Subject: Benchtop GC-MS with autosampler, 200 a year

Hello,

We make analysis equipment for food and environmental laboratories and sell it through dealers, who install and service it. We need a benchtop gas chromatograph and mass spectrometer with an autosampler and its backing pump. It will run unattended over weekends.

It must stand on a bench 1,800 mm wide and 900 mm deep, under cupboards at 1,200 mm, hoses and leads included. The whole may weigh 130 kg, and nothing a dealer lifts may exceed 60 kg. Supply is 230 V, at most 3,300 W. It works indoors and must meet IEC 61010-1.

Temperatures: column oven 450 °C, inlet 400 °C, heated line between oven and spectrometer 350 °C, ion source 300 °C, mass filter 200 °C. It takes 30 m x 0.25 mm columns on 180 mm cages, 11 mm septa and 6.4 x 78.5 mm glass liners. Helium arrives by 1/8 inch tube; column flow is 1 mL/min. We need masses up to 800 u, and 70 eV spectra that match the libraries. Data go out by LAN.

The sampler must hold at least 80 vials of 12 x 32 mm and use 10 µL syringes with 51 mm needles of 0.47 mm. Its head carries 0.4 kg. Our customers add preparation modules, so the needle must reach 900 mm along the bench and 180 mm front to back, cross the full length in under 4 s, and dip 250 mm into a module standing beside the instrument.

Dealers' technicians must reach the ion source without moving the instrument on the bench.

We have our own machining, sheet metal work and assembly, and regular suppliers for castings, mouldings, rubber, extrusions, forgings, glass, ceramics, plating, painting and circuit boards.

Kind regards

## Design

**What the brief asks of the layout**

The 60 kg limit splits the system into four liftable units: chromatograph, spectrometer, sampler and backing pump. The heated line should be short, so the two cabinets stand side by side and the line passes straight through their facing walls. The pump stands at the left in a drip tray.

The sampler has to cover 900 by 180 mm. A turret on the inlet can't. A jointed arm on a central column needs 450 mm of reach each way, where one 1.8 degree motor step moves the needle 14 mm, so it needs large reducers. A straight rail with a cross arm and a vertical slide needs none. I give it 1,000 by 210 by 300 mm of travel.

**A beam that doesn't twist**

The beam is 1,200 mm long. Legs standing on the bench would be about 658 mm high. Short legs on the chromatograph's chassis leave about 182 mm free above their upper bolts. Bending goes with the cube of length, so the tall ones would sway some 45 times more.

With the arm out, the head puts about 6 N m of twist into the beam, up to 262 mm outside the left leg. A folded channel of 3 mm sheet has a torsion constant near 2,400 mm⁴, and the needle would sink about 7 mm. The extruded 6063 beam has a closed cell 24 mm deep and 90 mm high, with about 200,000 mm⁴. The needle then sinks 6,000 x 262 / (26,000 x 200,000) x 280 = 0.08 mm. Behind the cell, the open part of the section holds the rail, belt and controller.

**Moving the needle**

A 10 mm screw of 10 mm lead would need about 1,500 rpm to cross in time, but on plain end bearings it whirls near 1,200 rpm over a metre. Toothed belts on 20-tooth pulleys move 40 mm a turn, or 0.2 mm a full step.

- X: about 4.7 kg at 3 m/s² needs 14 N, plus some 5 N of friction. The drive gives 45 N at 400 mm/s, so 1,000 mm takes about 2.6 s.
- Y: about 3.9 kg needs 17 N on the same terms; the drive gives 32 N.
- Z: the guide springs push back with up to 12 N, the needle takes at most 7 N, and the balance reel exceeds the light slide's weight by about 3 N. With 5 N of friction that makes 27 N against 32 N.
- Plunger: a 4 mm lead screw gives 30 N. Syringe friction has to be measured.

The loaded slide weighs about 1.2 kg, or 11.5 N. An 11 N constant-force reel nearly balances it, and friction and the motor's detent torque must hold any difference. No brake is fitted, so whether the slide stays up without power has to be tested. Profile rails carry all four axes. Fully out, the arm tips about the Y blocks with some 7 N m, which puts 7 N m / 40 mm = 175 N on each, little for a 12 mm rail.

**A thin needle and a small septum**

Unsupported over 50 mm, a 0.47 mm needle buckles at about 1.8 N with pinned ends. A second, floating guide halves that length and raises the load to about 7 N. The lower guide lands first. Its 13 mm mouth drops over the 11 mm boss of the septum nut, so it catches an error of 1 mm. A light barrier stops the move if the guide meets nothing. It also does so when the guide lands above its taught height, because a hand may be under it. The needle's tip waits 4.5 mm up inside the guide and the barrier switches after 2 mm, which leaves 2.5 mm. From 250 mm/s the slide would need 10 mm to brake at 3 m/s². So the controller lowers it at 50 mm/s, which takes 0.4 mm to brake and 0.5 mm for a delay of 10 ms. Before release this has to be tried on a dummy finger.

The tray has 7 by 14 wells. Its 14 rows at 15 mm take 195 mm of the 210 mm cross travel.

**An oven that grows**

The liner is 0.61 mm stainless sheet, behind 35 mm of mineral fibre. At 450 °C the loss through the fibre is about 0.44 m² x 0.08 W/mK / 0.035 m x 430 K = 430 W. The 1,600 W heater keeps the rest for the door's loss and for heating up.

Over its 223 mm depth the liner grows 1.7 mm. The air ducts hang on the cool shell and end 2.5 mm short of it. One motor turns both flaps. Air pressure of 80 Pa puts less than 0.01 N m on a flap, against 0.2 N m from the motor. The shaft's bushes sit in the cool intake only. In the hot exhaust the shaft can grow about 0.3 mm outward, so that flap's clearance has to be tested. The fan motor stands outside the insulation and gives 0.25 N m at 1,400 rpm; the impeller's demand is to be measured.

**Vacuum and the way to the source**

Helium at 1 mL/min is 0.017 mbar L/s. A 70 L/s turbomolecular pump holds about 2.4 x 10⁻⁴ mbar, where the free path exceeds the 200 mm mass filter. The 2.5 m³/h vane pump backs it at about 0.02 mbar.

The analyser could be lifted out through the top, but then every lead must be unplugged. I mount it on the chamber's side plate, which hinges out 45 degrees with the leads connected. Air presses on the plate with about 3.5 kN. At 12.7 mm thick it bends about 0.01 mm, and blind threads fit without piercing the vacuum.

The rods leave a field radius of 3.7 mm. At 1 MHz, 800 u needs about 790 V, and the feedthrough is rated 3 kV.

The transfer line has a copper core that carries heat to its tip. A stainless cup with a 0.5 mm wall joins it to the flange and conducts only about 4 W along its wall toward the rubber seal; the air gap inside it adds a few watts.

**Making 200 a year**

- Cabinets: laser-cut and folded sheet, which needs no tooling. Bends have an inside radius of one thickness.
- Eleven visible fronts, covers and cases: injection moulded, with 3 mm walls and 1 degree of draft. Ten are PC-ABS V0; the one round the inlet is glass-filled PBT for heat.
- Beam, arm, carriage and tower: extruded, so one section carries the seats along the whole length.
- Chamber: milled from one 6061 block, with no welds to leak.
- Bodies of the inlet and the ion source: turned stainless steel.

Pumps, quadrupole, detector, feedthroughs, rails, motors, belts, gas controllers and power supplies are bought.

**Leads, hoses and earth**

A free loop of cable runs from the beam to the arm, and a ribbon follows the slide. A 20 mm hose joins the pumps. The dynode's 10 kV has its own 15 kV feedthrough. The oven heater's leads have glass sleeves. Painted panels are bonded over toothed washers on bare metal, and each front button switches a contactor coil. The detector cover and the analyser hatch have no such bond in the model yet, and each needs one.

**Assembly and service**

The oven is built first, then the chromatograph round it. The spectrometer slides up so that its line enters the oven. The chromatograph is then closed and the backing pump set down. The finished sampler, its vial tray, wash station and terminal, and the spectrometer's covers follow.

For the source, a technician lets it, the mass filter and the heated line cool, switches the spectrometer off, pulls its mains plug, vents the chamber, moves the terminal's hanging cord and the sampler's supply lead aside, removes two screws, draws the upper cover off to the left over the pump, undoes two thumbscrews and swings the plate out.

**Check against the brief**

- Bench: met, about 1,480 x 740 mm with hoses, of 1,800 x 900 mm. Height: met, 1,082 mm of 1,200 mm.
- Mass: not shown yet. The estimate is 110 to 120 kg of 130 kg. The heaviest unit, the chromatograph, may reach 57 kg of 60 kg, so it and the whole have to be weighed before release.
- Power: met. Oven heater, fan, transformer, two 24 V supplies, toroid, pump and sampler make 1,600 + 69 + 300 + 2 x 204 + 160 + 180 + 144 = 2,861 W, or about 3.0 kW with the supplies' losses, of 3,300 W.
- Vials: met, 98 for the 80 asked.
- Reach: met, 1,000 x 210 mm for 900 x 180 mm. Crossing: met by calculation, 2.6 s of 4 s.
- Dip beside the instrument: met, 300 mm for 250 mm, but only over the last 120 mm or so of travel at the right.
- Head load of 0.4 kg: met by calculation. Lifting the loaded slide takes 0.5 N beyond the reel, 3.6 N to accelerate and 5 N of friction, about 9 N of 32 N.
- Columns, septa, liners, syringes, helium and LAN: met. The 180 mm cages hang in a 310 x 280 mm oven, inlet and syringe holder are drawn to the brief's sizes, and there are 1/8 inch fittings and LAN sockets.
- Source access: met.
- Oven, line, source and filter temperatures: to be tested.
- Inlet at 400 °C: to be tested. A rubber O-ring on the liner would be good for 325 °C only, so a graphite ring rated 450 °C seals it. Aluminium softens at that heat, so the heated block is nickel-plated steel. Losses aside, it heats up in 0.21 kg x 530 J/kgK x 380 K / 60 W = about 700 s, against some 440 s in aluminium. Whether the 60 W also cover the losses at 400 °C has to be measured before release.
- 800 u, library match and IEC 61010-1: to be tested, the last once the two missing earth bonds are added.
- Unattended weekends: not shown. How the controllers respond to a lost step, lost helium or lost vacuum has to be worked out, then tried over a full weekend.

Still open: the axes count steps without encoders, so a lost step shows only at the home flag. The controller must check that flag before each injection, or the axes need encoders. The sampler's rails are covered, but the slots beside them have no seals, so wear from dust has to be tested. The left leg stands on a 1.5 mm deck, so sway after fast stops must be measured. Oven heating and cooling times aren't specified and need measuring too.

design.py (build123d, millimetres) builds the pieces and their assembly, and ends with product, the parts list, where each made piece names the folder of its shop programs. Its other words: bodies: what moves as one, the first standing still; joins: how the copies of a body hold; joints: a tree, each at 0 in the pose drawn; stops: copies that meet at the end of a range; loops: pins that close a linkage; couples: gears, screws, belts and cables; followers: pushed along until they touch; springs: their two ends; cables: drawn only; order: each copy with the way it comes from, and how far; show: about six seconds of the product at work; yearly: how many are made in a year; spec: the ratings, loads, sizes and flows of such a product; drives: what moves each axis; tools: tool points with their payload. Part 1 of 8:

FILE: design.py
"""A benchtop gas chromatograph and mass spectrometer with a rail autosampler and a backing pump."""

import math
from collections import defaultdict, namedtuple
from functools import cache

from build123d import *


def about(middle, width):
    return middle - width / 2, middle + width / 2


def grid(us, vs):
    return tuple((u, v) for u in us for v in vs)


def row(first, step, count):
    return [first + k * step for k in range(count)]


def ring(radius, count, first=0, middle=(0, 0)):
    return [(middle[0] + radius * math.cos(a), middle[1] + radius * math.sin(a)) for a in map(math.radians, row(first, 360 / count, count))]


# ==== Sizes


# Stock
STEEL, HEAVY_STEEL, BRACKET, LINER = 1.52, 1.9, 2.28, 0.61
PLATE, HEAVY_PLATE, SKIN, WALL = 3.04, 4.76, 1.21, 3
DRAFT, RIB_DRAFT, RIB = 1, 0.6, 1.6
SHUT_OFF, INSIDE_R = 3, WALL / 2  # the lean of edges where a mould's halves meet, and the radius between a moulding's walls
FLANGE, FLANGE_HOLE = 20, 12  # outside length of a chassis flange, and its screws from the outer face
PITCH = {2.5: 0.45, 3: 0.5, 4: 0.7, 5: 0.8, 6: 1, 8: 1.25, 10: 1.5, 12: 1.5, 20: 1.5}
CLEARANCE = {2.5: 2.9, 2.9: 3.4, 3: 3.4, 4: 4.5, 4.2: 4.8, 5: 5.5, 6: 6.6, 8: 9}
PILOT = {2.9: 2.3, 4.2: 3.3}
CLINCH = {3: (4.2, 6.3, 1.5), 4: (5.4, 7.9, 2), 5: (6.4, 8.7, 2)}  # self-clinching nuts: hole, body and height
STANDOFF_HOLE, STANDOFF = 4.2, 8
CERAMIC, TALL_CERAMIC = (3.2, 8, 4), (4.3, 9, 8)  # spacers under hot parts: bore, outside and height
LUG_T, TOOTHED_T = 1, 0.5  # an earth lug, and the toothed washer under it
BOARD, BOARD_R, BOARD_HOLE = 1.6, 2, 3.2
X, Y, Z = Vector(1, 0, 0), Vector(0, 1, 0), Vector(0, 0, 1)

# Chromatograph; its origin is the left front corner on the bench
GC = Pos(305, 0, 0)
GC_W, GC_D, GC_H, GC_FRONT, DECK_Z, BAY_X = 580, 510, 489, 36, 417, 438
FOOT_H, GC_BASE_TOP, PANEL_FOOT = 6, 36, 10
FLOOR_Z = FOOT_H + HEAVY_STEEL
GC_XS, GC_YS = (STEEL, GC_W - STEEL), (GC_FRONT, GC_D - STEEL)  # the chassis, inside its panels
FRAME_Y = GC_FRONT - STEEL
DOOR_XS, DOOR_ZS, DOOR_T, DOOR_EDGE, DOOR_GROOVE = (8, 432), (38, 416.5), 7, 3, (158, 2.4, 2)
DOOR_PAN_XS, DOOR_PAN_ZS, DOOR_PAN_Y = (9, 431), (39, 411.6), 27
DOOR_FIXINGS, DOOR_BOSS, DOOR_RIM, DOOR_SPINE = grid(row(50, 170, 3), row(59, 168, 3)), 16, 5, 8  # between them air rises behind the skin
DOOR_BUSH, DOOR_WASHER, DOOR_INSERT, DOOR_SLIP = (6, 3.3, 1), (4.3, 12, 1), (5, 4), 1  # the bush: sleeve, length and flange; the skin slips so far each way
DOOR_WEB = DOOR_T + DOOR_BUSH[2]
HINGE, HINGE_LEAF_XS, PIN_D, PIN_SPIGOT, PIN_COLLAR = (20, 19), (7, 47), 6, 6, 5
PAD_SIZE, PAD_STANDOFF, DOOR_SENSOR_GAP = (364, 332), 20, 1.5
STIFFENERS, STIFFENER, STIFFENER_ZS = (23, 413), (20, 1.5), (48, 403)  # box sections keep the door from twisting
DOOR_SWING, STAY_BASE, STAY_L, STAY_W = 102, 120, 200, 14  # a sliding stay stops the open door
STAY_PIVOT, STAY_END = (HINGE[0] + STAY_BASE, HINGE[1]), (HINGE[0] + STAY_BASE + STAY_L, HINGE[1])
STAY_PIN_D, STAY_HEAD, STAY_PLAY, PIVOT_SHOULDER, PIN_SHOULDER = 7, (10, 1.5), 0.2, 3.2, 4.2
PLINTH_ZS, PLINTH_STEP, LUG_SEAT = (FOOT_H - WALL, 34), (436, 55), 3.1
LATCH_XS, LATCH_ZS, LATCH_TRAVEL, HOOK = (370, 406), (13.55, 30.45), 7, ((380, 396), (15, 22), 44)
GC_SWITCH, SPRING_SEAT = (541, 19), 6.33
DETECTOR_COVER = ((165, BAY_X), (5, 295), 485)
FINGER_NOTCH = (392, 32, 19)  # in the cover's front: middle, width and height
REAR_COVER_Y, INLET_COVER, FAN_COVER = 297, ((2, 163), (4, 250), 432), ((7, 163), 251, 487)
INLET_FAN, LINE_WAY = (84, 453), (112, 144)
SUPPLY, SUPPLY_SIZE = GC * Pos(320, 100, DETECTOR_COVER[2]), (118, 190, 50)
BEZEL_SIZE, BEZEL_DEPTH, INSERT_L = (142, 433), 65, 9.5
BEZEL = GC * Pos(510, FRAME_Y - BEZEL_DEPTH, 57.5)
BEZEL_BAND, BEZEL_WINDOW, LENS_LAP = (309, 371), (about(0, 108), (322, 358)), 2
GC_KEYS = [
    *[(x, z, 30, 11) for x, z in grid(row(-38.5, 38.5, 3), (28, 46, 164, 181, 199, 219))],
    *[(x, z, 17, 11) for x, z in grid(row(-45, 22.5, 5), row(70, 18, 5))],
    *[(x, z, 20, 10) for x, z in ((-43, 280), (-14, 270), (-43, 252), (43, 268), (43, 246))],
]

# Oven; its origin is the middle of the opening, behind the frame
OVEN = GC * Pos(217, GC_FRONT, 240)
OVEN_W, OVEN_H, CAVITY_D, LINER_D, LINER_FLANGE = 310, 280, 160, 230, 8
FRAME_OPENING, COLLAR_T = (350, 320), 8  # a collar of calcium silicate parts the liner from the frame
INSULATION, THIN = 34.87, 0.91
JACKET_W, JACKET_H, JACKET_D = (size + LINER + INSULATION for size in (OVEN_W / 2, OVEN_H / 2, LINER_D))
SHELL_BACK = JACKET_D + STEEL
SHROUD_SIZE, GRILLE_R, GRILLE_HOLE, GRILLE_PITCH = (292, 262), 62, 9, 12
POSTS, POST_D = grid(about(0, 236), about(0, 76)), 8
FAN_R, FAN_ROOT, FAN_ARM, FAN_BLADE, FAN_BLADES, FAN_Y = 90, 46, 24, 28, 6, 196
FAN_HUB, FAN_SHAFT = (20, 14), 8
HEATER_R, HEATER_Y, HEATER_TURNS, HEATER_LEGS = 100, 183, row(-13, 13, 3), grid(about(0, 30), [99])
PROBES = grid(about(0, 120), [112])
DUCTS, DUCT_SIZE, DUCT_WALL = grid((-108, 0), [-92]), (80, 80), 1.5  # exhaust and intake
DUCT_ENDS, DUCT_GAP = (GC_D - GC_FRONT + 40, 360), 8  # the exhaust stands out through the rear panel, clear of its paint
DUCT_PLATE, DUCT_SLIP = ((-180, 72), (-150, -60)), 2.5  # the ducts hang on the cool shell, and end short of the liner, which grows 1.7 toward them
HOOD_XS, HOOD_ZS, HOOD_Y, FAN_EYE = about(0, 124), (-131, 62), 201, 106  # it leads the intake to the fan's eye
FLAP_Y, FLAP_SHAFT, FLAP_FLAT, FLAP_MOTOR_X = 306, (-151, 140), 3, 168
FLAP_FLATS = [*[about(x, DUCT_SIZE[0] - 3.4) for x, _ in DUCTS], (FLAP_SHAFT[1] - 12, FLAP_SHAFT[1])]
FLAP_GAP, FLAP_BUSH, FLAP_COLLAR, FLAP_PLAY = 0.8, (10, 14, 5), (16, 8), 0.2  # the bush: spigot, body and length; both sit in the cool intake
COLUMN_R, COLUMN_Y, PEG_D, PEG_NECK, PEG_LENGTH = 84, 108, 9, 6, 66
PEGS = ring(COLUMN_R - PEG_NECK / 2, 5, 54)[:2]
TRANSFER_AT, TRANSFER_WAY = (100, 308), 50  # y and z of the transfer line, and its opening in both cabinets

# Split inlet and its gas module, on the deck
INLET_AT = (85, 130)
INLET = GC * Pos(*INLET_AT, DECK_Z)
INLET_ZS, INLET_STEM, INLET_BORE, INLET_HEAD, INLET_FLANGE = (-58.5, 15), 12, 7, 22, (52, (CERAMIC[2], 6))
INSERT_TOP, INSERT_FLANGE, INSERT_BORE_TOP, INLET_THREAD = 34, (20.8, 17.5), 22.5, 16  # the insert lifts off, and bares the liner's end
SEPTUM, GLASS_LINER, LINER_SEAT = (11, 3), (6.4, 78.5), (10, 1.2)  # standard septum and liner, and the seat of the liner's graphite ring
SEPTUM_SEAT, NUT_BOSS, NUT_TOP, NUT_HOLE, NUT_FUNNEL = INSERT_TOP - 2.4, 11, 4, 1.5, 5.5
SPLIT_Z, CARRIER_Z, PURGE_Z, GAS_TUBE = 7.6, 21.3, 24.3, 1.6  # the liner's ring parts the split vent from the carrier gas
BASE_SEAL, FERRULE = (9.5, 3), (3, 2, 1.5)  # the ferrule: diameter, cone and shank
SEAL_RECESS, BASE_THREAD = (BASE_SEAL[0] + 0.1, 2.2), 4  # in the base nut: the recess that centres the seal, and where the thread ends
INSERT_PINS, INSERT_PIN = ring(8.4, 2, 45), (2, 6, 2)  # dowels keep the insert from turning: diameter, length and height
INSERT_NUT, SEPTUM_NUT, BASE_NUT = (27, 8, 2.3), (19, 8, 2), (16, 12, 6)  # across flats, depth and crown
SEAL_Z = INLET_ZS[0] - BASE_SEAL[1]
INLET_BLOCK, CARTRIDGE_AT, CARTRIDGE_D, CARTRIDGE_L = (30, (-48, -1)), (-10.5, 0), 5, 38
CUP_D, CUP_ZS = 42, (-80, -38)
GAS = GC * Pos(110, GC_D - 17, DECK_Z)  # against the rear panel, so that the user's nuts lie outside
MANIFOLD, VALVES, VALVE_PORTS, VALVE_HOLES, VALVE_FOOT = (120, 30, 24), row(-30, 30, 3), about(0, 9), about(0, 15), 24
GAS_PORT_Z, FITTING_NUT = 14, (11, 18)  # high enough above the deck for a spanner's head
GAS_BOARD, GAS_BOARD_HOLES = (84, 56), grid(about(0, 75), about(0, 47))
TRAP, TRAP_D, TRAP_L = GAS * Pos(0, -100, 0), 12, 44  # in the split vent

# Electronics bay
MAIN_BOARD, MAIN_BOARD_HOLES = (240, 160), grid(row(-114, 114, 3), about(0, 148)) + grid(about(0, 228), [0])
BAY_PORTS = [(352, 232), (420, 130), (360, 440)]  # cable ways through the divider
GC_MAINS, GC_REMOTES, GC_LAN, GC_HEATER_SOCKET = (530, 150), grid((490, 530), [340]), (530, 270), (36, 330)
LAN_HOLE, LAN_HOLES, SOCKET_THREAD, PLUG_L = 24, [(-9.5, 12), (9.5, -12)], 16, 38  # D-size panel coupler; M16 x 0.75 circular connector
CONTACTOR_SIZE, OUTLET_BODY, OUTLET_HOLES, OUTLET_PLUG_L = (45, 58, 40), (32, 24, 25), grid(about(0, 42), [0]), 56  # outlet to IEC 60320 sheet F

GROMMET_HOLE, BUSH_HOLE = 28, 14

# Spectrometer; its origin is the product's
MS = Location()
MS_W, MS_D, MS_H, MS_LOW, MS_FRONT, MS_STEP_X = 300, 540, 410, 390, 30, 148
MS_BASE_TOP, MS_SEAMS, MS_DECK_Z, MS_DIVIDER_X = 54, (38, 245), 243, 120
MS_XS, MS_YS, WALL_Y = (STEEL, MS_W - STEEL), (MS_FRONT, MS_D - STEEL), MS_FRONT - STEEL
MS_PLINTH_TOP, MS_NOTCH, MS_SWITCH, MS_SWITCH_WAY = 36, ((157, 271), 12), (80, 20), 23
POD, POD_SIZE, POD_CHIN = Pos(70, -22, 213), (124, 22, 177), 13
POD_WINDOW, POD_KEYS = (about(0, 91), (80, 107)), [(x, 51, 12, 9) for x in row(-41.5, 16.6, 6)]
BULGE_X, BULGE_W, BULGE = 219, 138, 14
HOOD_WINDOW, HOOD_PANE_W, HOOD_PANE_Y = (about(BULGE_X, 126), (268, 352)), 82, 10
GRILLE_FRAME, GRILLE_X, GRILLE_DEPTH = ((MS_STEP_X + 0.5, MS_W), (MS_SEAMS[0], MS_DECK_Z - 1)), 215, 22
GRILLE_XS, GRILLE_ZS = about(GRILLE_X, 126), (41.5, 238.5)
CONE = ((41, 23), (59, 38))  # half width and depth of the ribbed cone, at its foot and its top
LOUVRES, LOUVRE_GAP, LOUVRE_R, SCOOP_Z, SCOOP_R = row(55, 16, 9), 3, 80, 201, 68
SIDE_VENTS = row(72, 16, 8)
MS_FAN_AT, MS_MAINS, HOSE_PORT = (216, 150), (60, 110), (220, 118)
MS_LAN, MS_REMOTE, MS_OUTLET, HEATER_PORT = (100, 185), (60, 185), (112, 110), (266, TRANSFER_AT[1])
HATCH, HATCH_LAP = ((175, 275), (60, 150)), 6  # over the vent valve and the calibrant
MS_PORTS = [(24, 56), (60, 480)]  # cable ways through the deck, outside the side plate's sweep
LOWER_ROWS, UPPER_ROWS = about((MS_SEAMS[0] + MS_DECK_Z) / 2, 140), (262, 370)  # of the covers' studs and screws
COVER_STUD = (5.4, 3, 1.9)  # shank, neck and grip
COVER_TRAVEL, COVER_RISE = 160, 15  # the upper cover draws off to the left, tilted up over the pump's inlet
GRILLE_MAGNETS, GRILLE_MAGNET = [(157, 125), (288.8, 64), (288.8, 208)], (8, 3)  # the grille pulls off by hand
GRILLE_TONGUES, GRILLE_TONGUE = grid([150.4], (80, 200)), (2.4, 16, 6)
TOROID_H = 46

# Vacuum chamber and analyser; the origin is on the ion axis at the front face
CHAMBER = Pos(220, 45, TRANSFER_AT[1])
CHAMBER_W, CHAMBER_L, CHAMBER_H = 110, 360, 130
POCKET_X, POCKET_YS, POCKET_ZS, POCKET_R = 43, (22, CHAMBER_L - 14), (-45, 51), 10
SEAL_OFFSET, SEAL_GROOVE, SEAL_CORD = 4.5, (3.6, 2), 2.6
SIDE_PLATE_T, PLATE_X, PLATE_LIFT = 12.7, -CHAMBER_W / 2, 8  # its lower edge passes over the deck's screws and grommets
PLATE_PIN, PLATE_KNUCKLES, PLATE_SWING, PLATE_STOP_R = (PLATE_X + 0.5, CHAMBER_L + 3.5), row(-40, 20, 5), 45, 190
VIEW_PORT, VIEW_SEAT, VIEW_GLASS = 36, (48.2, 10), 6
TURBO_Y, TURBO_PORT, TURBO_WAY = 130, 63, 136
CENTRING, CENTRING_SEAT, TURBO_FLANGE = (70, 3.9), (70.2, 4.5), (95, 12)  # DN63 ISO-K
CLAW_R, CLAW_H, CLAW_WASHER = 55, 22.5, (8.4, 16, 1.6)
SOURCE_YS, SOURCE_D, SOURCE_FLANGE, ION_Y = (45, 95), 28, (42, (84, 88)), TRANSFER_AT[0] - CHAMBER.position.Y
LENS_BORE, LENS_Y, LENS_D, LENS_L, LENS_GAP = 16, 63, 12, 6, 3
SOURCE_SOCKET, COLUMN_HOLE = (8, 4.5), 3.2  # the transfer line's tip enters it
LENS_YS = row(LENS_Y + 1 + LENS_GAP, LENS_L + LENS_GAP, 2)
LENS_LEADS, LENS_BUSH, LENS_LUG = grid([0], [y + 3.5 for y in LENS_YS]), (2.7, 5, 13), 0.5  # a terminal screw in each lens, through a ceramic bush
QUAD_Y, QUAD_PLAY, VENT_D = SOURCE_YS[1] + 10, 0.15, 12  # the gap between source and mass filter is pumped through two vents
SNOUT = (5, 8, QUAD_Y - 2)  # of the entrance lens: bore, outside and end
QUAD_D, QUAD_L, QUAD_BORE, RADIATOR, RADIATOR_FOOT = 25, 200, 25.03, 40, (6, 62)  # one reamed bore locates mass filter and source
RADIATOR_X, RADIATOR_YS = PLATE_X + TALL_CERAMIC[2], (SOURCE_FLANGE[1][1] + CERAMIC[2], QUAD_Y + QUAD_L + QUAD_PLAY)
QUAD_PLUNGERS, QUAD_HEATER = grid([0], (145, 265)), (about(0, 30), (170, 240), 4)
RADIATOR_MOUTH, DETECTOR_Y = QUAD_D + 1.2, QUAD_Y + QUAD_L + 19
YOKE_H, YOKE_REACH = 68, 66
TRANSFER_TUBE, TRANSFER_SPIGOT, TRANSFER_FLANGE = (6, 1, (-47.5, 112)), 24, (46, 8)
TRANSFER_TIP, PORT_LEAD_IN = (1.8, 3.6), (1.5, 30)  # the tip: diameter and length of its cone; the lead-in for the O-ring: depth and angle
TRANSFER_CORE, TRANSFER_CUP = (12.7, (-35, 100)), (16, 17, 2)  # copper brings the heat to the tip; a thin cup, with bore, outside and floor, parts it from the flange
TRANSFER_SLEEVE, TRANSFER_JACKET, SLEEVE_LEAD = (19, (14, 88)), (44, 55), (24, 18)
FEEDTHROUGHS = {"source": (75, 42), "rods": (277, 42), "heater": (170, 42), "multiplier": (304, -37), "signal": (277, -37)}
HV_PORT, HV_THREAD, HV_CERAMIC, HV_BOOT_END, HV_PIN_END = (DETECTOR_Y, 34), 20, (16, (6, 54)), 72, -38  # the dynode's 10 kV have a port of their own
VALVE_TAPS = [(-10, 36), (20, 70)]
RF_BOARD, RF_BOARD_HOLES, SPACER = (210, 84), grid(row(-100, 100, 3), about(0, 74)), 12

# Backing pump, in its tray
PUMP, DRIP_TRAY = Pos(-120, -8, SKIN), ((-188, -60), (14, 345), 11)

# Sampler beam; its origin is the left end of its lower front edge
BEAM = Pos(-65, 250, 658)
BEAM_LENGTH, BEAM_SIDE, BEAM_WALL = 1200, 90, 2.5
BEAM_CELL, BEAM_WEB, BEAM_RIB = ((3, 19), (9, 81)), 24, (77, 13)  # closed cell, rail face and rear rib
BEAM_LIP, BEAM_GROOVE = 83, (5, 0.4)
NUT_SLOT, SLOT_MOUTH = (6.2, 3.5), (3.4, 2)  # wide and deep: a T-slot, in which the nuts slide to the X rail's holes
SQUARE_NUT = (5.5, 2.4)  # M3: across flats, and high
BEAM_GROOVES = row(6, 7, 2) + row(41, 7, 7)  # the band between them stays plain
BEAM_PORTS = [(11, 4.5), (11, 85.5), (83.5, 6.5)]
EARS = (10, 83.5)  # where legs and hangers are screwed under the beam
BACK_HEIGHT, BACK_JACK, BACK_SERIAL, BACK_REMOTE, BACK_SOCKET = 70, (150, 30), (220, 30), (290, 30), (470, 30)
SERIAL_BODY, SERIAL_HOLES = (19, 11), grid(about(0, 25), [0])  # D-sub 9
CORD_HOLE, CORD_GRIP, CORD_D = (58, 50), 9, 3.5
LEAD_HOLE, LEAD_SLOT = 12, (14, 6.35)  # plugs and ribbon pass their bushes

# Belt drives and guides
MOTOR_SIDE, MOTOR_PILOT, MOTOR_SHAFT = 42, 22, 19  # NEMA 17
MOTOR_HOLES = grid(about(0, 31), about(0, 31))
LONG_MOTOR, SHORT_MOTOR = 40, 34
PULLEY_R, PULLEY_SEAT, MM_A_TURN = 6.1, 3.5, 40  # 20 teeth of 2 mm
BELT_T, BELT_W, BELT_PLANE = 1.4, 6, 14  # the belt's middle plane, from the motor's face
BELT_OUT, BELT_SQUEEZE = PULLEY_R + BELT_T, 0.3
IDLER_HUB, IDLER_SPACER = 10, 9
CLAMP_SIZE, CLAMP_HOLES, CLAMP_REACH = (20, 15), about(0, 11), 7
FLAG_T, BUFFER_D = 1.5, 8
Guide = namedtuple("Guide", "rail_w rail_h seat pitch block_w block_l height holes")
MGN15 = Guide(15, 10, 5.5, 40, 32, 42, 16, grid(about(0, 20), about(0, 25)))
MGN12 = Guide(12, 8, 3.5, 25, 27, 35, 13, grid(about(0, 15), about(0, 20)))
MGN9 = Guide(9, 6.5, 3, 20, 20, 29, 10, grid(about(0, 10), about(0, 15)))

# X axis
X_TRAVEL, X_HOME, X_DRAWN = 1000, 100, 620
HEAD = BEAM * Pos(X=X_DRAWN)
X_RAIL_Z, X_BUFFER_Z, X_BLOCKS, X_MOTOR_Z = 38, 27, about(0, 46), 48
X_SWEEP = (X_HOME + X_BLOCKS[0] - MGN15.block_l / 2, X_HOME + X_TRAVEL + X_BLOCKS[1] + MGN15.block_l / 2)
X_IDLER, X_MOTOR = 24, BEAM_LENGTH - 26
CARRIAGE_W, CARRIAGE_FOOT, CARRIAGE_ARM, RISER = 90, 19, (72, 82), (94, 114)
CARRIAGE_BACK = (BEAM_WEB + 10, 57)  # above its guide blocks the upright is twice as thick
CARRIAGE_PLATE = (BEAM_WEB + MGN15.height, BEAM_WEB + MGN15.height + 6)
X_BELT_Y, X_BELT_Z = CARRIAGE_PLATE[1] + PULLEY_R, X_MOTOR_Z + BELT_PLANE
X_FLAG_Z, X_BRACKET_SCREWS_Z, X_BRACKET_TOP = 76, 70, 78

# Y axis, in the frame of the head
Y_TRAVEL, ARM_W, ARM_Y, ARM_Z, ARM_WALL = 210, 60, (-4, 378), (100, 146), 2.5
ARM_WEB, ARM_PORTS, ARM_BOSS, KEY_HOLE = (125, 130), [(-22, 141.5), (22, 141.5), (0, 129)], 4.2, 4.2
SADDLE_Z, SADDLE_FRONT, SADDLE_RIB = (92, 98), 8, (53, 66, 106)  # the rib: width, front and top
Y_RAIL_X, Y_BLOCKS, Y_BELT_X, Y_IDLER, Y_MOTOR = -13, about(46, 40), 9, 6, 350
Y_SWEEP = (Y_BLOCKS[0] - MGN12.block_l / 2, Y_BLOCKS[1] + MGN12.block_l / 2 + Y_TRAVEL)
Y_BELT_Z = ARM_WEB[0] - BELT_PLANE
Y_MOTOR_Z, Y_BOSS = Y_BELT_Z - BELT_PLANE, (34, 58)
TAIL = ((-33, 33), (325, 422), (58, 146))  # cover over the Y motor and the head board
TAIL_SOCKET, HEAD_BOARD, HEAD_BOARD_Z = (0, 394), (56, 50), 104
HEAD_BOARD_HOLES, DRIVER_HOLE = grid(about(0, 47), (-17, 20)), 7

# Tower and Z axis, in the frame of the head
Z_TRAVEL, TOWER_W, TOWER_Y, TOWER_Z = 300, 62, (-68, -4), (-20, 421)
TOWER_WINDOW, PANE, PANE_LAP = ((-22, 22), (-7, 190)), 1.5, 5
SPINE_FACE, SPINE_INSIDE, SPINE_SEAM, SPINE_EDGE = -9, 27.2, -16, -28
ARM_CABLE_HOLE, SPINE_CABLE_HOLE, SLIDE_CABLE_HOLE = (20.5, Y_BOSS[0] + 6), (19.2, 133.2), (16.4, 342)
Z_TENSION, WASHER_T = 1.2, 0.8  # the Z motor shifts so far each way to set its belt
Z_RAIL_X, Z_BLOCKS, Z_BELT_X, Z_IDLER, Z_MOTOR = -12, about(333, 37), 6.5, -8, 397
Z_SWEEP = (Z_BLOCKS[0] - MGN9.block_l / 2 - Z_TRAVEL, Z_BLOCKS[1] + MGN9.block_l / 2)
Z_BELT_Y = SPINE_FACE - 6
Z_MOTOR_Y, Z_BOSS = Z_BELT_Y - BELT_PLANE, (312, 336)
Z_SADDLE_Y, Z_SADDLE_Z = (SPINE_FACE - MGN9.height - 7, SPINE_FACE - MGN9.height), (302, 364)

# Syringe slide; its y = 0 is the front of its web
SLIDE_W, SLIDE_DEPTH, SLIDE_WALL, SLIDE_Z = 52, 13, 3, (33, 364)
SLIDE = HEAD * Pos(Y=Z_SADDLE_Y[0] - SLIDE_WALL)
NEEDLE_Y, SCREW_Y = -27, -17.5
NEEDLE_LENGTH, BARREL_D, BARREL_Z = 51, 6.6, (38, 118)  # 10 microlitre syringe for rail samplers
HOLDER_W, HOLDER_DEPTH, HOLDER_MAGNETS, MAGNET_D, MAGNET_T, KEEPER_D = 22, 32, (50, 104), 15, 3, 15.3
PLUNGER_TRAVEL, PLUNGER_BLOCK, PLUNGER_MOTOR_Z, PLUNGER_LEAD = 60, 142, 238, 4
PLUNGER_SWEEP = (PLUNGER_BLOCK - MGN9.block_l / 2, PLUNGER_BLOCK + MGN9.block_l / 2 + PLUNGER_TRAVEL)
PLUNGER_CARRIAGE, BUTTON_D, BUTTON_TOP = ((-12.5, 12.5), (-34, -MGN9.height), (128, 160)), 7, 133
SMALL_MOTOR_PILOT, SMALL_MOTOR_HOLES = 22, grid(about(0, 23), about(0, 23))  # NEMA 11
GUIDE_TRAVEL, GUIDE_RODS, GUIDE_ROD_D, GUIDE_BLOCK_Z = 45, about(0, 36), 4, (70, 100)
HOLDER_FOOT, FOOT_T, NEEDLE_HOLE, FOOT_RECESS, FOOT_LEAD_IN, VIAL_MAGNETS = 35, 9, 0.8, 1.5, 0.8, about(0, 18)
FOOT_TOP = HOLDER_FOOT - GUIDE_TRAVEL
UPPER_GUIDE_Z, UPPER_GUIDE = 13, (46, 10, 6.35)  # it halves the needle's free length, until the foot lifts it
UPPER_GUIDE_TOP, UPPER_GUIDE_TRAVEL = UPPER_GUIDE_Z + UPPER_GUIDE[2], HOLDER_FOOT - UPPER_GUIDE_Z
REEL_AT, REEL_D, REEL_W, REEL_ANCHOR = (0, 297), 44, 22, (-19.8, 400)
SLIDE_BOARD, SLIDE_BOARD_AT, SLIDE_BOARD_HOLES, SLIDE_BOARD_SPACER = (26, 32), (-5, 338), grid(about(0, 18), [12]), 4

# Modules under the beam
HANGER_T, HANGER_POST, HANGER_HEAD, HANGER_ARM = 9.53, (22, 68), 8, 14
TRAY_HANGERS, TRAY_DROP, TRAY_REACH = (170, 285), 154, -258
WASH_HANGER, WASH_DROP, WASH_REACH = 390, 104, -165
TRAY_SIZE, TRAY_WELLS, WELL = (104, 216, 30), grid(row(-42, 14, 7), row(-97.5, 15, 14)), (12.3, 24)  # for 98 vials of 12 x 32
TRAY = BEAM * Pos(sum(TRAY_HANGERS) / 2, -155, HANGER_ARM - TRAY_DROP + BRACKET)
TRAY_PINS = [(-7, -90), (7, 90)]
WASH_SIZE, WASH_WELLS, WASH_WELL = (32, 100, 28), row(-32, 32, 3), (23.5, 24)  # for vials of 23 x 46
WASH = BEAM * Pos(WASH_HANGER + (HANGER_T + WASH_SIZE[0]) / 2, WASH_REACH + WASH_SIZE[1] / 2, -WASH_DROP)
LEG_T, LEG_POST, LEG_DROP, LEG_BOLTS, LEG_WASHER = 19.05, (18, 76), 240, grid((29, 65), (-222, -182)), (6.4, 12, 1.6)
LEG_YS = tuple(BEAM.position.Y + y for y in LEG_POST)
MOUNT_TOP, BRACKET_YS, BRACKET_REACH, BRACKET_TOP, RAIL_TOP = 486, (302, 400), 44, 440, 455  # the legs stand on the chassis, not on its panels

# Hand terminal; its origin is the middle of its lower front edge
TERMINAL = Pos(-137, 262, 629)
TERMINAL_SIZE, TERMINAL_WINDOW, KNOB_Z, KNOB_D, KNOB_FLAT = (112, 26, 123), (about(0, 70), (68, 112)), 28, 38, 1.5
TERMINAL_KEYS = [(x, z, 12, 6) for x, z in (*grid(row(-30, 20, 4), [56]), *grid(about(0, 68), [38]))]
TERMINAL_CORD = (-42, 13)
MAT, KEY_PROUD, MEMBRANE = 1.5, 2, 2  # rubber keypads and their switch plates

SAMPLES = TRAY_WELLS[11::14]  # the row that is loaded

# Where the keyed plugs sit on each board
PLUG_H, JACK_PEGS = 7, (11.4, -3.7)  # the pegs of an upright RJ45 jack: pitch and offset
CONTROL_PLUGS = {"supply": (-92, -13), "terminal": (-76, -13), "x home": (-61, -13), "remote": (-47, -13), "head": (-16, -15), "x motor": (92, -12), "host": (-92, 13)}
HEAD_PLUGS = {"z motor": (11, 18), "slide": (-8, 18), "y home": (19, 9), "z home": (-19, 9), "umbilical": (0, -2), "y motor": (9, -16)}
SLIDE_PLUGS = {"ribbon": (0, 4), "motor": (0, -4), "sensors": (0, -11.5)}
GAS_PLUGS = {"carrier": (-22, -20), "split": (-10, -20), "purge": (2, -20), "fan": (14, -20), "link": (22, 20)}
GC_PLUGS = {
    **{name: (u, -64) for name, u in zip(("supply", "oven relay", "zone relay", "door", "flaps"), row(-90, 36, 5))},
    **{name: (u, 64) for name, u in zip(("keys", "display", "inlet sensor", "gas", "remote"), row(-90, 38, 5))},
    "oven sensor": (104, -30), "transfer sensor": (104, 0), "lan": (104, 34), "second remote": (88, 64),
}
MS_PLUGS = {
    **{name: (u, -64) for name, u in zip(("pod", "valve", "rf", "gauge", "high voltage"), row(-90, 42, 5))},
    **{name: (u, 64) for name, u in zip(("fan", "turbo", "supply"), (-90, 50, 90))},
    "remote": (104, -30), "lan": (-104, 34), "signal": (104, 30),
}
RF_PLUGS = {"link": (-30, 34), "supply": (30, 34), "source": (-74, -34), "heater": (-18, -34), "bias": (20, -34), "rods a": (66, -34), "rods b": (86, -34)}
COIL_R, COIL_PITCH = 6, 14  # the terminal's coiled cord


# ==== Features


CUT = Mode.SUBTRACT
AXES = {"X": X, "Y": Y, "Z": Z}


def facing(point, way, x_way=None):
    """A place whose z points that way."""
    return Location(Plane(point, x_dir=x_way or (Y if abs(Vector(way).X) > 0.9 else X), z_dir=way))


def across(axis, at):
    """The sketch plane square to an axis; its coordinates are the other two, in the order x, y, z."""
    return {"X": Plane.YZ.offset(at), "Y": Plane.XZ.offset(-at), "Z": Plane.XY.offset(at)}[axis]


def outline(points):
    """A face through corners (u, v) or rounded corners (u, v, radius)."""
    corners, turns = [Vector(p[0], p[1]) for p in points], []
    for k, (p, here) in enumerate(zip(points, corners)):
        back, on = (corners[k - 1] - here).normalized(), (corners[(k + 1) % len(points)] - here).normalized()
        radius, half = p[2] if len(p) > 2 else 0, math.radians(back.get_angle(on)) / 2
        leg = radius / math.tan(half)
        turns.append((here + back * leg, radius and here + (back + on).normalized() * (radius / math.sin(half) - radius), here + on * leg))
    edges = []
    for k, (start, crown, end) in enumerate(turns):
        if (start - turns[k - 1][2]).length > 1e-6:
            edges.append(Edge.make_line(turns[k - 1][2], start))
        if (end - start).length > 1e-6:
            edges.append(Edge.make_three_point_arc(start, crown, end))
    return Face(Wire(edges))


def oblong(us, vs, radius=0):
    return [(us[0], vs[0], radius), (us[1], vs[0], radius), (us[1], vs[1], radius), (us[0], vs[1], radius)]


def prism(axis, span, *outlines, mode=Mode.ADD):
    """Sketches the outlines across an axis and extrudes them over the span."""
    with BuildSketch(across(axis, min(span))) as sketch:
        add([outline(points) for points in outlines])
    extrude(sketch.sketch, abs(span[1] - span[0]), dir=AXES[axis], mode=mode)


def tapered(face, way, length, angle=DRAFT):
    """A face drawn that way, narrowing by the draft."""
    solid = Solid.extrude(face, way * length)
    return solid.draft([side for side in solid.faces() if abs(side.normal_at().dot(way)) < 0.01], Plane(face.center(), z_dir=way), angle)


def drafted(axis, span, *outlines, mode=Mode.ADD, angle=DRAFT):
    """A prism for a mould: it narrows from the first end of the span to the second."""
    way = AXES[axis] * math.copysign(1, span[1] - span[0])
    add([tapered(across(axis, span[0]) * outline(points), way, abs(span[1] - span[0]), angle) for points in outlines], mode=mode)


def shut_offs(axis, span, *outlines):
    """Windows in a moulding's side wall, open at its rim; they lean, since core and cavity meet in them."""
    with BuildPart() as windows:
        drafted(axis, span, *outlines, angle=SHUT_OFF)
    return windows.part


def round_corners(room, *open_sides):
    """Rounds the edges of a hollow in a moulding, but for those of its open sides."""
    rims = [edge for way in open_sides for edge in max(room.faces(), key=lambda face: (round(face.normal_at().dot(way), 3), face.area)).edges()]
    fillet([edge for edge in room.edges() if edge not in rims], INSIDE_R)


def pocket(ys, *outlines):
    """A drafted hollow with rounded corners, from its mouth to its floor."""
    with BuildPart() as room:
        drafted("Y", ys, *outlines)
        round_corners(room, Y * math.copysign(1, ys[0] - ys[1]))
    return room.part


def inset(span, by):
    return span[0] + by, span[1] - by


def block(xs, ys, zs, radius=0, along="Z", mode=Mode.ADD):
    spans = {"X": xs, "Y": ys, "Z": zs}
    prism(along, spans.pop(along), oblong(*spans.values(), radius), mode=mode)


def rod(axis, span, d, centres=((0, 0),), mode=Mode.ADD):
    with BuildSketch(across(axis, min(span))) as sketch:
        with Locations(*centres):
            Circle(d / 2)
    extrude(sketch.sketch, abs(span[1] - span[0]), dir=AXES[axis], mode=mode)


def bore(axis, span, d, centres=((0, 0),)):
    rod(axis, span, d, centres, CUT)


def slots(axis, span, size, centres, mode=CUT):
    """Round-ended slots of that size (u, v)."""
    prism(axis, span, *[oblong(about(u, size[0]), about(v, size[1]), min(size) / 2) for u, v in centres], mode=mode)


def turned(profile, places=(Location(),), mode=Mode.ADD):
    """Revolves a profile of (radius, z) about the z of each place."""
    with BuildSketch(Plane.XZ) as sketch:
        add(outline(profile))
    solid = revolve(sketch.sketch, Axis.Z, mode=Mode.PRIVATE)
    add([place * solid for place in places], mode=mode)


def tube_profile(inside, outside, span):
    return oblong((inside / 2, outside / 2), span)


def tapped_profile(d, depth):
    """A blind tapped hole below z = 0: thread, tap drill and drill point."""
    core, floor = (d - PITCH[d]) / 2, depth + 2 * PITCH[d]
    return [(0, 0), (d / 2, 0), (d / 2, -depth), (core, -depth), (core, -floor), (0, -floor - 0.6 * core)]


def strip(axis, span, path, t):
    """Sheet that follows a centre line across the axis, bent to an inside radius of one thickness."""
    points, sides = [Vector(*p) for p in path], ([], [])
    ways = [(b - a).normalized() for a, b in zip(points, points[1:])]
    for here, before, after in zip(points, ways[:1] + ways, ways + ways[-1:]):
        normal, turn = Z.cross(before + after).normalized(), before.cross(after).Z
        for side, sign in zip(sides, (1, -1)):
            corner = here + normal * (sign * t / 2 / normal.dot(Z.cross(after)))
            side.append((corner.X, corner.Y, 0 if abs(turn) < 1e-9 else t if turn * sign > 0 else 2 * t))
    prism(axis, span, sides[0] + sides[1][::-1])


def pan(web, at, us, vs, t, flanges):
    """A sheet whose outer face looks toward web ("-Z") and lies at that level, with flanges {side: length}.

    Sizes are outside sizes. A flange folds away from the outer face, or toward it if its length is negative.
    """
    axis, inward = web[1], 1 if web[0] == "-" else -1
    names = [a for a in "XYZ" if a != axis]
    outer = dict(zip(names, (us, vs)))
    flat = {a: (lo + 2 * t * ("-" + a in flanges), hi - 2 * t * ("+" + a in flanges)) for a, (lo, hi) in outer.items()}
    prism(axis, (at, at + inward * t), oblong(*flat.values()))
    for side, length in flanges.items():
        end, run = side[0] == "+", names[names[0] == side[1]]
        wall, level = outer[side[1]][end] + (-t if end else t) / 2, at + inward * t / 2
        path = [(wall + (-2 if end else 2) * t, level), (wall, level), (wall, at + inward * (length + t * (length < 0)))]
        strip(run, flat[run], path if side[1] < axis else [p[::-1] for p in path], t)


class Screws:
    """Like screws that go in together: their size, their unit, the way their heads face, and where the heads bear."""

    KINDS = {"Cap": "ISO4762", "Button": "ISO7380", "Countersunk": "ISO10642", "Set": "ISO4026", "Tapping": "TAPPING"}
    places = defaultdict(list)

    def __init__(self, kind, d, length, unit, way, level, centres):
        self.kind, self.d, self.length, self.unit, self.centres = kind, d, length, unit, centres
        axis = "XYZ"[[abs(v) for v in way].index(1)]
        self.seats = [facing(across(axis, level).from_local_coords(c), way) for c in centres]
        self.way = Plane(unit * self.seats[0]).z_dir
        size = f"{'' if kind == 'Tapping' else 'M'}{d:g}x{length:g}"
        self.piece, self.standard = f"{kind} screw {size}", f"{self.KINDS[kind]} {size}"
        self.names = [f"{self.piece}-{len(self.places[self.piece]) + k + 1}" for k in range(len(centres))]
        self.places[self.piece] += [unit * seat for seat in self.seats]

    def cut(self, profile, unit=None, mode=CUT):
        turned(profile, [unit.inverse() * self.unit * seat for seat in self.seats] if unit else self.seats, mode)

    def clear(self, unit=None):
        """Clearance holes."""
        r, head = CLEARANCE[self.d] / 2, 1.12 * self.d + 0.05
        mouth = [(head, 0), (r, r - head)] if self.kind == "Countersunk" else [(r, 0)]
        self.cut([(0, 0), *mouth, (r, -self.length), (0, -self.length)], unit)

    def counterbore(self, depth, unit=None):
        self.clear(unit)
        self.cut(tube_profile(0, 1.5 * self.d + 1.5, (0, depth)), unit)

    def hole(self, d, unit=None, more=0):
        self.cut(tube_profile(0, d, (-self.length - more, 0)), unit)

    def tap(self, unit=None, more=4):
        """Through holes: tapped, or pilots for tapping screws."""
        self.hole(PILOT.get(self.d, self.d), unit, more)

    def clinch(self, unit=None):
        """Holes for self-clinching nuts."""
        self.hole(CLINCH[self.d][0], unit)

    def tap_blind(self, unit=None):
        self.cut(tapped_profile(self.d, self.length + 1.5 * PITCH[self.d]), unit)

    def bosses(self, start, end, unit=None, sunk=1):
        """Plastic bosses between two depths under the heads, sunk so far into their wall, and cored for a tapping screw or an insert."""
        tip, hole, slope = self.d + 0.1, PILOT.get(self.d, self.d + 1) / 2, math.tan(math.radians(RIB_DRAFT))
        seat, floor = self.length + 1.1, max(self.length + 1.1, end - sunk)
        core = [(hole + slope * seat / 2, 0), (hole + slope * (seat / 2 - floor), -floor)]
        self.cut([(0, -end), (tip + (end - start) * slope, -end), (tip, -start), (0, -start)], unit, Mode.ADD)
        self.cut([(0, 0), *core, (0, -floor)], unit)

    def ends(self, depth, way=1):
        """Places on the screws' axes, that deep under the heads: for nuts, standoffs and washers."""
        return [self.unit * seat * Pos(Z=-depth) * Rot(X=0 if way > 0 else 180) for seat in self.seats]

    @property
    def step(self):
        return put(self.names, self.way, self.length + 2)


def female(d, centres, z0, z1):
    return [{"male": False, "d": d, "pitch": PITCH[d], "from": [*c, z0], "to": [*c, z1]} for c in centres]


def male(d, z0, z1):
    return [{"male": True, "d": d, "pitch": PITCH[d], "from": [0, 0, z0], "to": [0, 0, z1]}]


def spot(unit, x=0, y=0, z=0):
    """A point of a unit, in the product's frame."""
    return list((unit * Pos(x, y, z)).position)


def named(piece, first, last=None):
    return [f"{piece}-{k}" for k in range(first, (last or first) + 1)]


def put(names, way=None, travel=30):
    names = [names] if isinstance(names, str) else names
    return {"put": names, "from": list(way), "travel": travel} if way else {"put": names}


def group(name, *steps):
    return {"group": name, "steps": list(steps)}


def joined(kind, others, base):
    return [[other, base, kind] for other in others]


def cable(d, finish, *corners, bend=3.3):
    """A cable along corners (body, point); each is rounded to a radius of that many diameters, or as the legs allow."""
    points, through = [Vector(*p) for _, p in corners], []
    legs = [b - a for a, b in zip(points, points[1:])]
    for k, ((body, _), here) in enumerate(zip(corners, points)):
        before, after = legs[max(k - 1, 0)], legs[min(k, len(legs) - 1)]
        cut = max(bend * d * math.tan(math.radians(before.get_angle(after)) / 2), 1) * (0 < k < len(legs))
        cut = min(cut, before.length * (0.95 if k == 1 else 0.49), after.length * (0.95 if k == len(legs) - 1 else 0.49))
        for leg, reach in ((before, -cut), (after, cut))[: 2 if cut else 1]:
            through.append([body, list(here + leg.normalized() * reach), list(leg.normalized())])
    return {"d": d, "finish": finish, "through": through}


def loop(d, finish, *stations):
    """A cable that hangs or arches freely through (body, point, direction)."""
    return {"d": d, "finish": finish, "through": [[body, list(p), list(Vector(*way).normalized())] for body, p, way in stations]}


def on(body, unit, *points):
    return [(body, spot(unit, *p)) for p in points]


def fine(outer, d, z0, z1, pitch=1):
    return [{"male": outer, "d": d, "pitch": pitch, "from": [0, 0, z0], "to": [0, 0, z1]}]


def mirrored(half):
    """An outline from its right half."""
    return half + [(-p[0], *p[1:]) for p in half[::-1]]


def profile(section, axis, span):
    """A length of an extruded section: its outline less its hollows."""
    prism(axis, span, section[0])
    for hollow in section[1]:
        prism(axis, span, hollow, mode=CUT)


def names(*sets):
    return [name for screws in sets for name in screws.names]


def joint(name, kind, base, moves, place, **more):
    """A joint along the z of a place."""
    return {"name": name, "type": kind, "on": base, "moves": moves, "at": spot(place), "axis": list(Plane(place).z_dir), **more}


def stops(name, ends, *pairs):
    return [{"joint": name, "at": at, "between": pair} for at, pair in zip(ends, pairs)]


def made(folder, material, finish):
    return {"folder": folder, "material": material, "finish": finish}


def plug(board, place, out=15, body="frame"):
    """The two corners with which a cable leaves a plug."""
    return on(body, board, (*place, BOARD + PLUG_H), (*place, BOARD + PLUG_H + out))


def fixed(unit, *points):
    return on("frame", unit, *points)


def spliced(*lengths):
    """One cable from lengths that follow each other."""
    return {**lengths[0], "through": [station for length in lengths for station in length["through"]]}


def twin(lead):
    """Both leads of a part, side by side in the room of that cable."""
    d = max(lead["d"] / 2, 0.6)
    return [{**lead, "d": d, "through": [[body, [v + side * 0.3 * d for v in point], way] for body, point, way in lead["through"]]} for side in (-1, 1)]


def coiled(d, finish, *points):
    """A coiled cord whose axis hangs through the points."""
    axis, stations = Edge.make_spline([Vector(*p) for p in points]), []
    count = 4 * round(axis.length / COIL_PITCH)
    for k in range(count + 1):
        along = axis.tangent_at(k / count)
        out = Y.cross(along).normalized().rotate(Axis((0, 0, 0), along), 90 * k)
        stations.append(("frame", axis.position_at(k / count) + out * COIL_R, along * COIL_PITCH + along.cross(out) * math.tau * COIL_R))
    return loop(d, finish, *stations)


# ==== Where parts sit, and the screws that hold them


def chassis(unit, way, level, centres, length=9.5):
    return Screws("Tapping", 4.2, length, unit, way, level, centres)


def earth(unit, way, level, at):
    """A screw over a lug and a toothed washer, on a spot that is masked from the paint."""
    return Screws("Button", 4, 6, unit, way, level + sum(way) * (LUG_T + TOOTHED_T), [at])


def bonding(unit, way, level, centres):
    """Panel screws over toothed washers, on spots that are masked from the paint: they carry the protective earth."""
    return chassis(unit, way, level + sum(way) * TOOTHED_T, centres)


def on_floor(unit, centres, t=2):
    return Screws("Button", 4, 6, unit, Z, t, centres)


def in_plastic(unit, centres):
    return Screws("Tapping", 2.9, 9.5, unit, Y, WALL + 9.5, centres)


BASE_ROW, TOP_ROW, DECK_ROW = 22, GC_H - FLANGE_HOLE, DECK_Z - FLANGE_HOLE
GC_CORNERS = (FRAME_Y + FLANGE_HOLE, GC_D - FLANGE_HOLE)
FRAME_BASE_SCREWS = chassis(GC, -Y, FRAME_Y, grid((220, 505), [BASE_ROW]))
FRAME_BAY_SCREWS = chassis(GC, -Y, FRAME_Y, grid([BAY_X + FLANGE_HOLE], (140, 420)))
LOWER_LEAF_SCREWS = chassis(GC, -Y, FRAME_Y - PLATE, grid(about(sum(HINGE_LEAF_XS) / 2, 24), [16]), 13)
STAY_LEAF_SCREWS = chassis(GC * Pos(X=STAY_BASE), -Y, FRAME_Y - PLATE, LOWER_LEAF_SCREWS.centres, 13)
LATCH_BRACKET_SCREWS = Screws("Button", 4, 8, GC, -Y, FRAME_Y - PLATE, grid(about(sum(LATCH_XS) / 2, 24), [53]))
LEG_BRACKET_SCREWS = Screws("Button", 5, 10, GC, Z, DECK_Z + HEAVY_PLATE, grid((19, 37), inset(BRACKET_YS, 10)))
SIDE_RAIL_SCREWS = [Screws("Button", 5, 8, GC, way, y, grid([GC_W - 21], (426, 446))) for way, y in ((-Y, FRAME_Y), (Y, GC_D))]
UPPER_LEAF_SCREWS = chassis(GC, Z, DECK_Z + PLATE, grid([14], (50, 100)))
PLINTH_SCREWS = Screws("Button", 4, 8, GC, -Z, LUG_SEAT, grid((100, 320, 490), [GC_FRONT + 11]))
BEZEL_SCREWS = Screws("Button", 5, 10, GC, Y, GC_FRONT, grid(about(515, 100), (64.5, 470)))
DIVIDER_SCREWS = Screws("Button", 4, 6, GC, Z, FLOOR_Z + STEEL, grid([BAY_X + FLANGE_HOLE], (80, 270, 470)))
DECK_BAY_SCREWS = chassis(GC, X, BAY_X + STEEL, grid((80, 460), [DECK_ROW]))
LEFT_BASE_SCREWS, RIGHT_BASE_SCREWS = (bonding(GC, way, x, grid((90, 460), [BASE_ROW])) for way, x in ((-X, 0), (X, GC_W)))
LEFT_FRAME_SCREWS, RIGHT_FRAME_SCREWS = (chassis(GC, way, x, grid(GC_CORNERS, (110, 370))) for way, x in ((-X, 0), (X, GC_W)))
LEFT_DECK_SCREWS = chassis(GC, -X, 0, grid((110, 250, 460), [DECK_ROW]))
LEFT_TOP_SCREWS = bonding(GC, -X, 0, grid((350, 470), [TOP_ROW]))
RIGHT_TOP_SCREWS = bonding(GC, X, GC_W, grid((90, 250, 345, 460), [TOP_ROW]))
REAR_BASE_SCREWS = bonding(GC, Y, GC_D, grid((60, 300, 520), [BASE_ROW]))
REAR_DECK_SCREWS = chassis(GC, Y, GC_D, grid((60, 380), [DECK_ROW]))
REAR_BAY_SCREWS = chassis(GC, Y, GC_D, grid([BAY_X + FLANGE_HOLE], (110, 370)))
REAR_TOP_SCREWS = chassis(GC, Y, GC_D, grid((60, 380, 510), [TOP_ROW]))
DETECTOR_COVER_SCREWS = chassis(GC, X, BAY_X + STEEL, grid((80, 260), [445]))
INLET_COVER_SCREWS = chassis(GC, Z, DECK_Z + WALL, [(145, 60), (18, 232)])
FAN_COVER_SCREWS = chassis(GC, Y, REAR_COVER_Y + STEEL, grid((19, 151), [464]), 13)
INLET_FAN_SCREWS = chassis(GC, Y, REAR_COVER_Y + STEEL, [(INLET_FAN[0] + u, INLET_FAN[1] + u) for u in about(0, 40)])
SHELL_SCREWS = Screws("Button", 3, 6, OVEN, -Y, -STEEL, grid(about(0, 2 * JACKET_W + 26), about(0, 280)))
OVEN_FLOOR_SCREWS = [chassis(OVEN, way, way.X * (JACKET_W + STEEL), grid((50, 220), [-JACKET_H - FLANGE_HOLE])) for way in (-X, X)]
POST_SCREWS = Screws("Button", 4, 8, OVEN, Y, SHELL_BACK, POSTS)
SHROUD_SCREWS = Screws("Button", 4, 8, OVEN, -Y, CAVITY_D, POSTS)
HEATER_SCREWS = Screws("Button", 4, 8, OVEN, -Y, CAVITY_D, ring(HEATER_R + 8, 3, 30))

PEG_SCREWS = Screws("Button", 4, 8, OVEN, Y, CAVITY_D + THIN, PEGS)
FAN_MOTOR = OVEN * facing((0, SHELL_BACK, 0), Y)
FAN = OVEN * facing((0, FAN_Y, 0), -Y)
FAN_MOTOR_SCREWS = chassis(FAN_MOTOR, Z, 3, ring(58, 4, 45))
FAN_SCREW = Screws("Set", 4, 6, FAN, Y, FAN_SHAFT / 2 - 0.5 + 6, [(0, THIN + FAN_HUB[1] / 2)])
PROBE_PLACES = [OVEN * facing((x, SHELL_BACK, z), Y) for x, z in PROBES]
PROBE_SCREWS = [chassis(place, Z, 2, [(0, -16)]) for place in PROBE_PLACES]
FLAP_DRIVE = OVEN * facing((FLAP_MOTOR_X, FLAP_Y, DUCTS[0][1]), -X, Z)
FLAPS = [OVEN * facing((x, FLAP_Y + FLAP_FLAT, z), Y) for x, z in DUCTS]
FLAP_SCREWS = [Screws("Button", 3, 6, flap, Z, THIN, grid(about(0, 36), [0])) for flap in FLAPS]
FLAP_STOPS = Screws("Tapping", 2.9, 9.5, OVEN, -Z, DUCTS[0][1] - DUCT_SIZE[1] / 2, [(x, FLAP_Y + FLAP_FLAT + THIN + 2.9 / 2) for x, _ in DUCTS])  # the motor homes against them
FLAP_MOTOR_SCREWS = Screws("Button", 3, 6, FLAP_DRIVE, Z, BRACKET, MOTOR_HOLES)
FLAP_BRACKET_SCREWS = chassis(OVEN, Y, SHELL_BACK + BRACKET, grid([FLAP_MOTOR_X - 16], about(DUCTS[0][1], 44)))
COUPLING = FLAP_DRIVE * Pos(Z=9)
COUPLING_SCREWS = [Screws("Set", 4, 4, COUPLING, Y, r + 4, [(0, z)]) for r, z in ((2, 5), (FLAP_FLAT, 24))]
DUCT_SCREWS = chassis(OVEN, Y, SHELL_BACK + STEEL, grid(*[inset(span, 8) for span in DUCT_PLATE]))
FLAP_BUSHES = [OVEN * facing((DUCTS[1][0] + side * DUCT_SIZE[0] / 2, FLAP_Y, DUCTS[1][1]), side * X, -side * Z) for side in (-1, 1)]
FLAP_COLLARS = [bush * Pos(Z=FLAP_BUSH[2] + FLAP_PLAY) for bush in FLAP_BUSHES]
COLLAR_SCREWS = [Screws("Set", 4, 4, collar, Y, FLAP_COLLAR[0] / 2, [(0, FLAP_COLLAR[1] / 2)]) for collar in FLAP_COLLARS]
DOOR_SCREWS = Screws("Button", 4, 8, GC, Y, DOOR_T + DOOR_BUSH[1] + DOOR_WASHER[2], DOOR_FIXINGS)
RETAINER_SCREWS = Screws("Button", 3, 6, GC, Y, DOOR_WEB + PAD_STANDOFF + SKIN, grid(about(OVEN.position.X - GC.position.X, 200), about(OVEN.position.Z, 170)))
INLET_SCREWS = Screws("Button", 3, 10, INLET, Z, INLET_FLANGE[1][1], ring(22.5, 3, 30))
INLET_BLOCK_SCREW = Screws("Set", 3, 8, INLET, X, INLET_STEM / 2 + 8, [(0, sum(INLET_BLOCK[1]) / 2)])
CUP_SCREW = Screws("Button", 3, 10, INLET, -Y, -CUP_D / 2, [(0, INLET_BLOCK[1][0] + 5)])
TRAP_SCREWS = chassis(TRAP, Z, 2, grid(about(0, 26), [0]))
MANIFOLD_SCREWS = Screws("Cap", 3, 30, GAS, Z, MANIFOLD[2], grid(about(0, 110), [0]))
VALVE_SCREWS = Screws("Cap", 3, 30, GAS, Z, MANIFOLD[2] + VALVE_FOOT, [(x + u, 0) for x in VALVES for u in VALVE_HOLES])
GAS_BOARD_PLACE = GC * Pos(240, 440, DECK_Z + STANDOFF - STEEL)
GAS_BOARD_SCREWS = Screws("Button", 3, 6, GAS_BOARD_PLACE, Z, BOARD, GAS_BOARD_HOLES)
GC_BOARD = GC * facing((BAY_X + STANDOFF, 215, 300), X)
GC_BOARD_SCREWS = Screws("Button", 3, 6, GC_BOARD, Z, BOARD, MAIN_BOARD_HOLES)
TRANSFORMER, GC_PSU = GC * Pos(515, 400, FLOOR_Z), GC * Pos(515, 200, FLOOR_Z)
RELAYS = [GC * facing((BAY_X + STEEL, y, 130), X) for y in (330, 260)]
TRANSFORMER_SCREWS = on_floor(TRANSFORMER, grid(about(0, 80), about(0, 112)))
PSU_HOLES = grid([0], about(0, 176))
GC_PSU_SCREWS = on_floor(GC_PSU, PSU_HOLES)
RELAY_SCREWS = [chassis(relay, Z, 2, grid([0], about(0, 70))) for relay in RELAYS]
FUSES = GC * facing((BAY_X + STEEL, 200, 130), X)
FUSE_SCREWS = chassis(FUSES, Z, 2, grid([0], about(0, 56)))
CONTACTORS = [GC * facing((BAY_X + STEEL, 470, 130), X), facing((MS_DIVIDER_X, 455, 140), -X)]
CONTACTOR_SCREWS = [chassis(contactor, Z, 2, RELAY_SCREWS[0].centres) for contactor in CONTACTORS]
MAINS_HOLES = grid([0], about(0, 52))
GC_INLET = GC * facing((GC_MAINS[0], GC_D, GC_MAINS[1]), Y)
GC_MAINS_SCREWS = chassis(GC_INLET, Z, 2, MAINS_HOLES)
GC_LAN_PLACE, HEATER_SOCKET = (GC * facing((x, GC_D, z), Y) for x, z in (GC_LAN, GC_HEATER_SOCKET))
GC_LAN_SCREWS = Screws("Tapping", 2.9, 9.5, GC_LAN_PLACE, Z, 2, LAN_HOLES)
GC_EARTH, BOND_EARTH, SHELL_EARTH = earth(GC, Z, FLOOR_Z, (560, 485)), earth(GC, Z, FLOOR_Z, (300, 400)), earth(OVEN, Y, SHELL_BACK, (80, -195))
FRAME_EARTH = earth(GC, -Y, FRAME_Y, (45, 55))
GC_STRAP_SCREWS = earth(GC, Z, FLOOR_Z, (510, 485)), earth(GC, -Y, GC_YS[1], (510, 80))  # from the base to the rear panel
DOOR_EARTH = earth(GC, Z, DOOR_PAN_ZS[0] + HEAVY_STEEL, (40, HINGE[1]))
GC_LCD_SCREWS = in_plastic(BEZEL, grid(about(0, 120), (316, 364)))
GC_KEY_SCREWS = in_plastic(BEZEL, grid(about(0, 120), (22, 153, 292)))
GC_FEET = [GC * Pos(x, y, FOOT_H) for x, y in grid((40, GC_W - 40), (65, GC_D - 50))]
DOOR_SENSOR = GC * facing((340, FRAME_Y, 55), -Y)

MS_CORNERS, MS_DECK_ROW = (WALL_Y + FLANGE_HOLE, MS_D - FLANGE_HOLE), MS_DECK_Z - FLANGE_HOLE
WALL_BASE_SCREWS = bonding(MS, -Y, WALL_Y, grid((30, 285), [22]))
WALL_DECK_SCREWS = chassis(MS, -Y, WALL_Y, grid((40, 287), [MS_DECK_ROW]))
MS_REAR_SCREWS = bonding(MS, Y, MS_D, grid((40, 260), (30, MS_DECK_ROW)))
LOWER_COVER_SCREWS = [bonding(MS, Y, MS_D + STEEL, grid([x], LOWER_ROWS)) for x in inset((0, MS_W), FLANGE_HOLE)]
ANALYSER_COVER_SCREWS = bonding(MS, Y, MS_D + STEEL, grid([MS_W - FLANGE_HOLE], UPPER_ROWS))
UPPER_COVER_SCREWS = [Screws("Button", 4, 8, MS, -X, -TOOTHED_T, [(y, UPPER_ROWS[0])]) for y in MS_CORNERS]
COVER_STUDS = [facing((x, MS_CORNERS[0], z), way) for x, way, zs in zip(MS_XS, (-X, X), (LOWER_ROWS, (*LOWER_ROWS, *UPPER_ROWS))) for z in zs]
MS_DIVIDER_SCREWS = Screws("Button", 4, 6, MS, Z, FLOOR_Z + STEEL, grid([MS_DIVIDER_X + FLANGE_HOLE], (90, 470)))
DECK_DIVIDER_SCREWS = chassis(MS, Z, MS_DECK_Z, grid([MS_DIVIDER_X + STEEL - FLANGE_HOLE], (90, 470)))
MS_PLINTH_SCREWS = Screws("Button", 4, 8, MS, -Z, LUG_SEAT, grid((14, 130, 286), [MS_FRONT + 11]))
FASCIA_SCREWS = chassis(MS, Y, MS_FRONT, grid((22, 128), (75, 200, 376)), 13)
HOOD_SCREWS = chassis(MS, Y, MS_FRONT, grid(about(BULGE_X, 122), (255, 394)), 13)
POD_SCREWS = Screws("Tapping", 2.9, 13, POD, Y, POD_SIZE[1] + WALL, grid(about(0, 84), (24, 146)))
POD_LCD_SCREWS = in_plastic(POD, grid(about(0, 102), (76, 111)))
POD_KEY_SCREWS = in_plastic(POD, grid(about(0, 60), (37, 65)))
MS_FAN = facing((MS_FAN_AT[0], MS_FRONT, MS_FAN_AT[1]), Y)
MS_FAN_SCREWS = chassis(MS_FAN, -Z, -STEEL, grid(about(0, 82.5), about(0, 82.5)))
CHAMBER_SCREWS = Screws("Button", 5, 8, CHAMBER, -Z, -CHAMBER_H / 2 - STEEL, grid(about(0, 76), (36, 300)))
THUMBSCREWS = [CHAMBER * facing((PLATE_X - SIDE_PLATE_T, 7.5, z), -X) for z in about(0, 90)]
LEAF_SCREWS, HINGE_SCREWS = (Screws("Button", 4, 8, CHAMBER, Y, CHAMBER_L + 2, grid([x], PLATE_KNUCKLES[::4])) for x in (PLATE_X - SIDE_PLATE_T / 2, PLATE_X + 14))
PLATE_HINGE = CHAMBER * Pos(*PLATE_PIN)
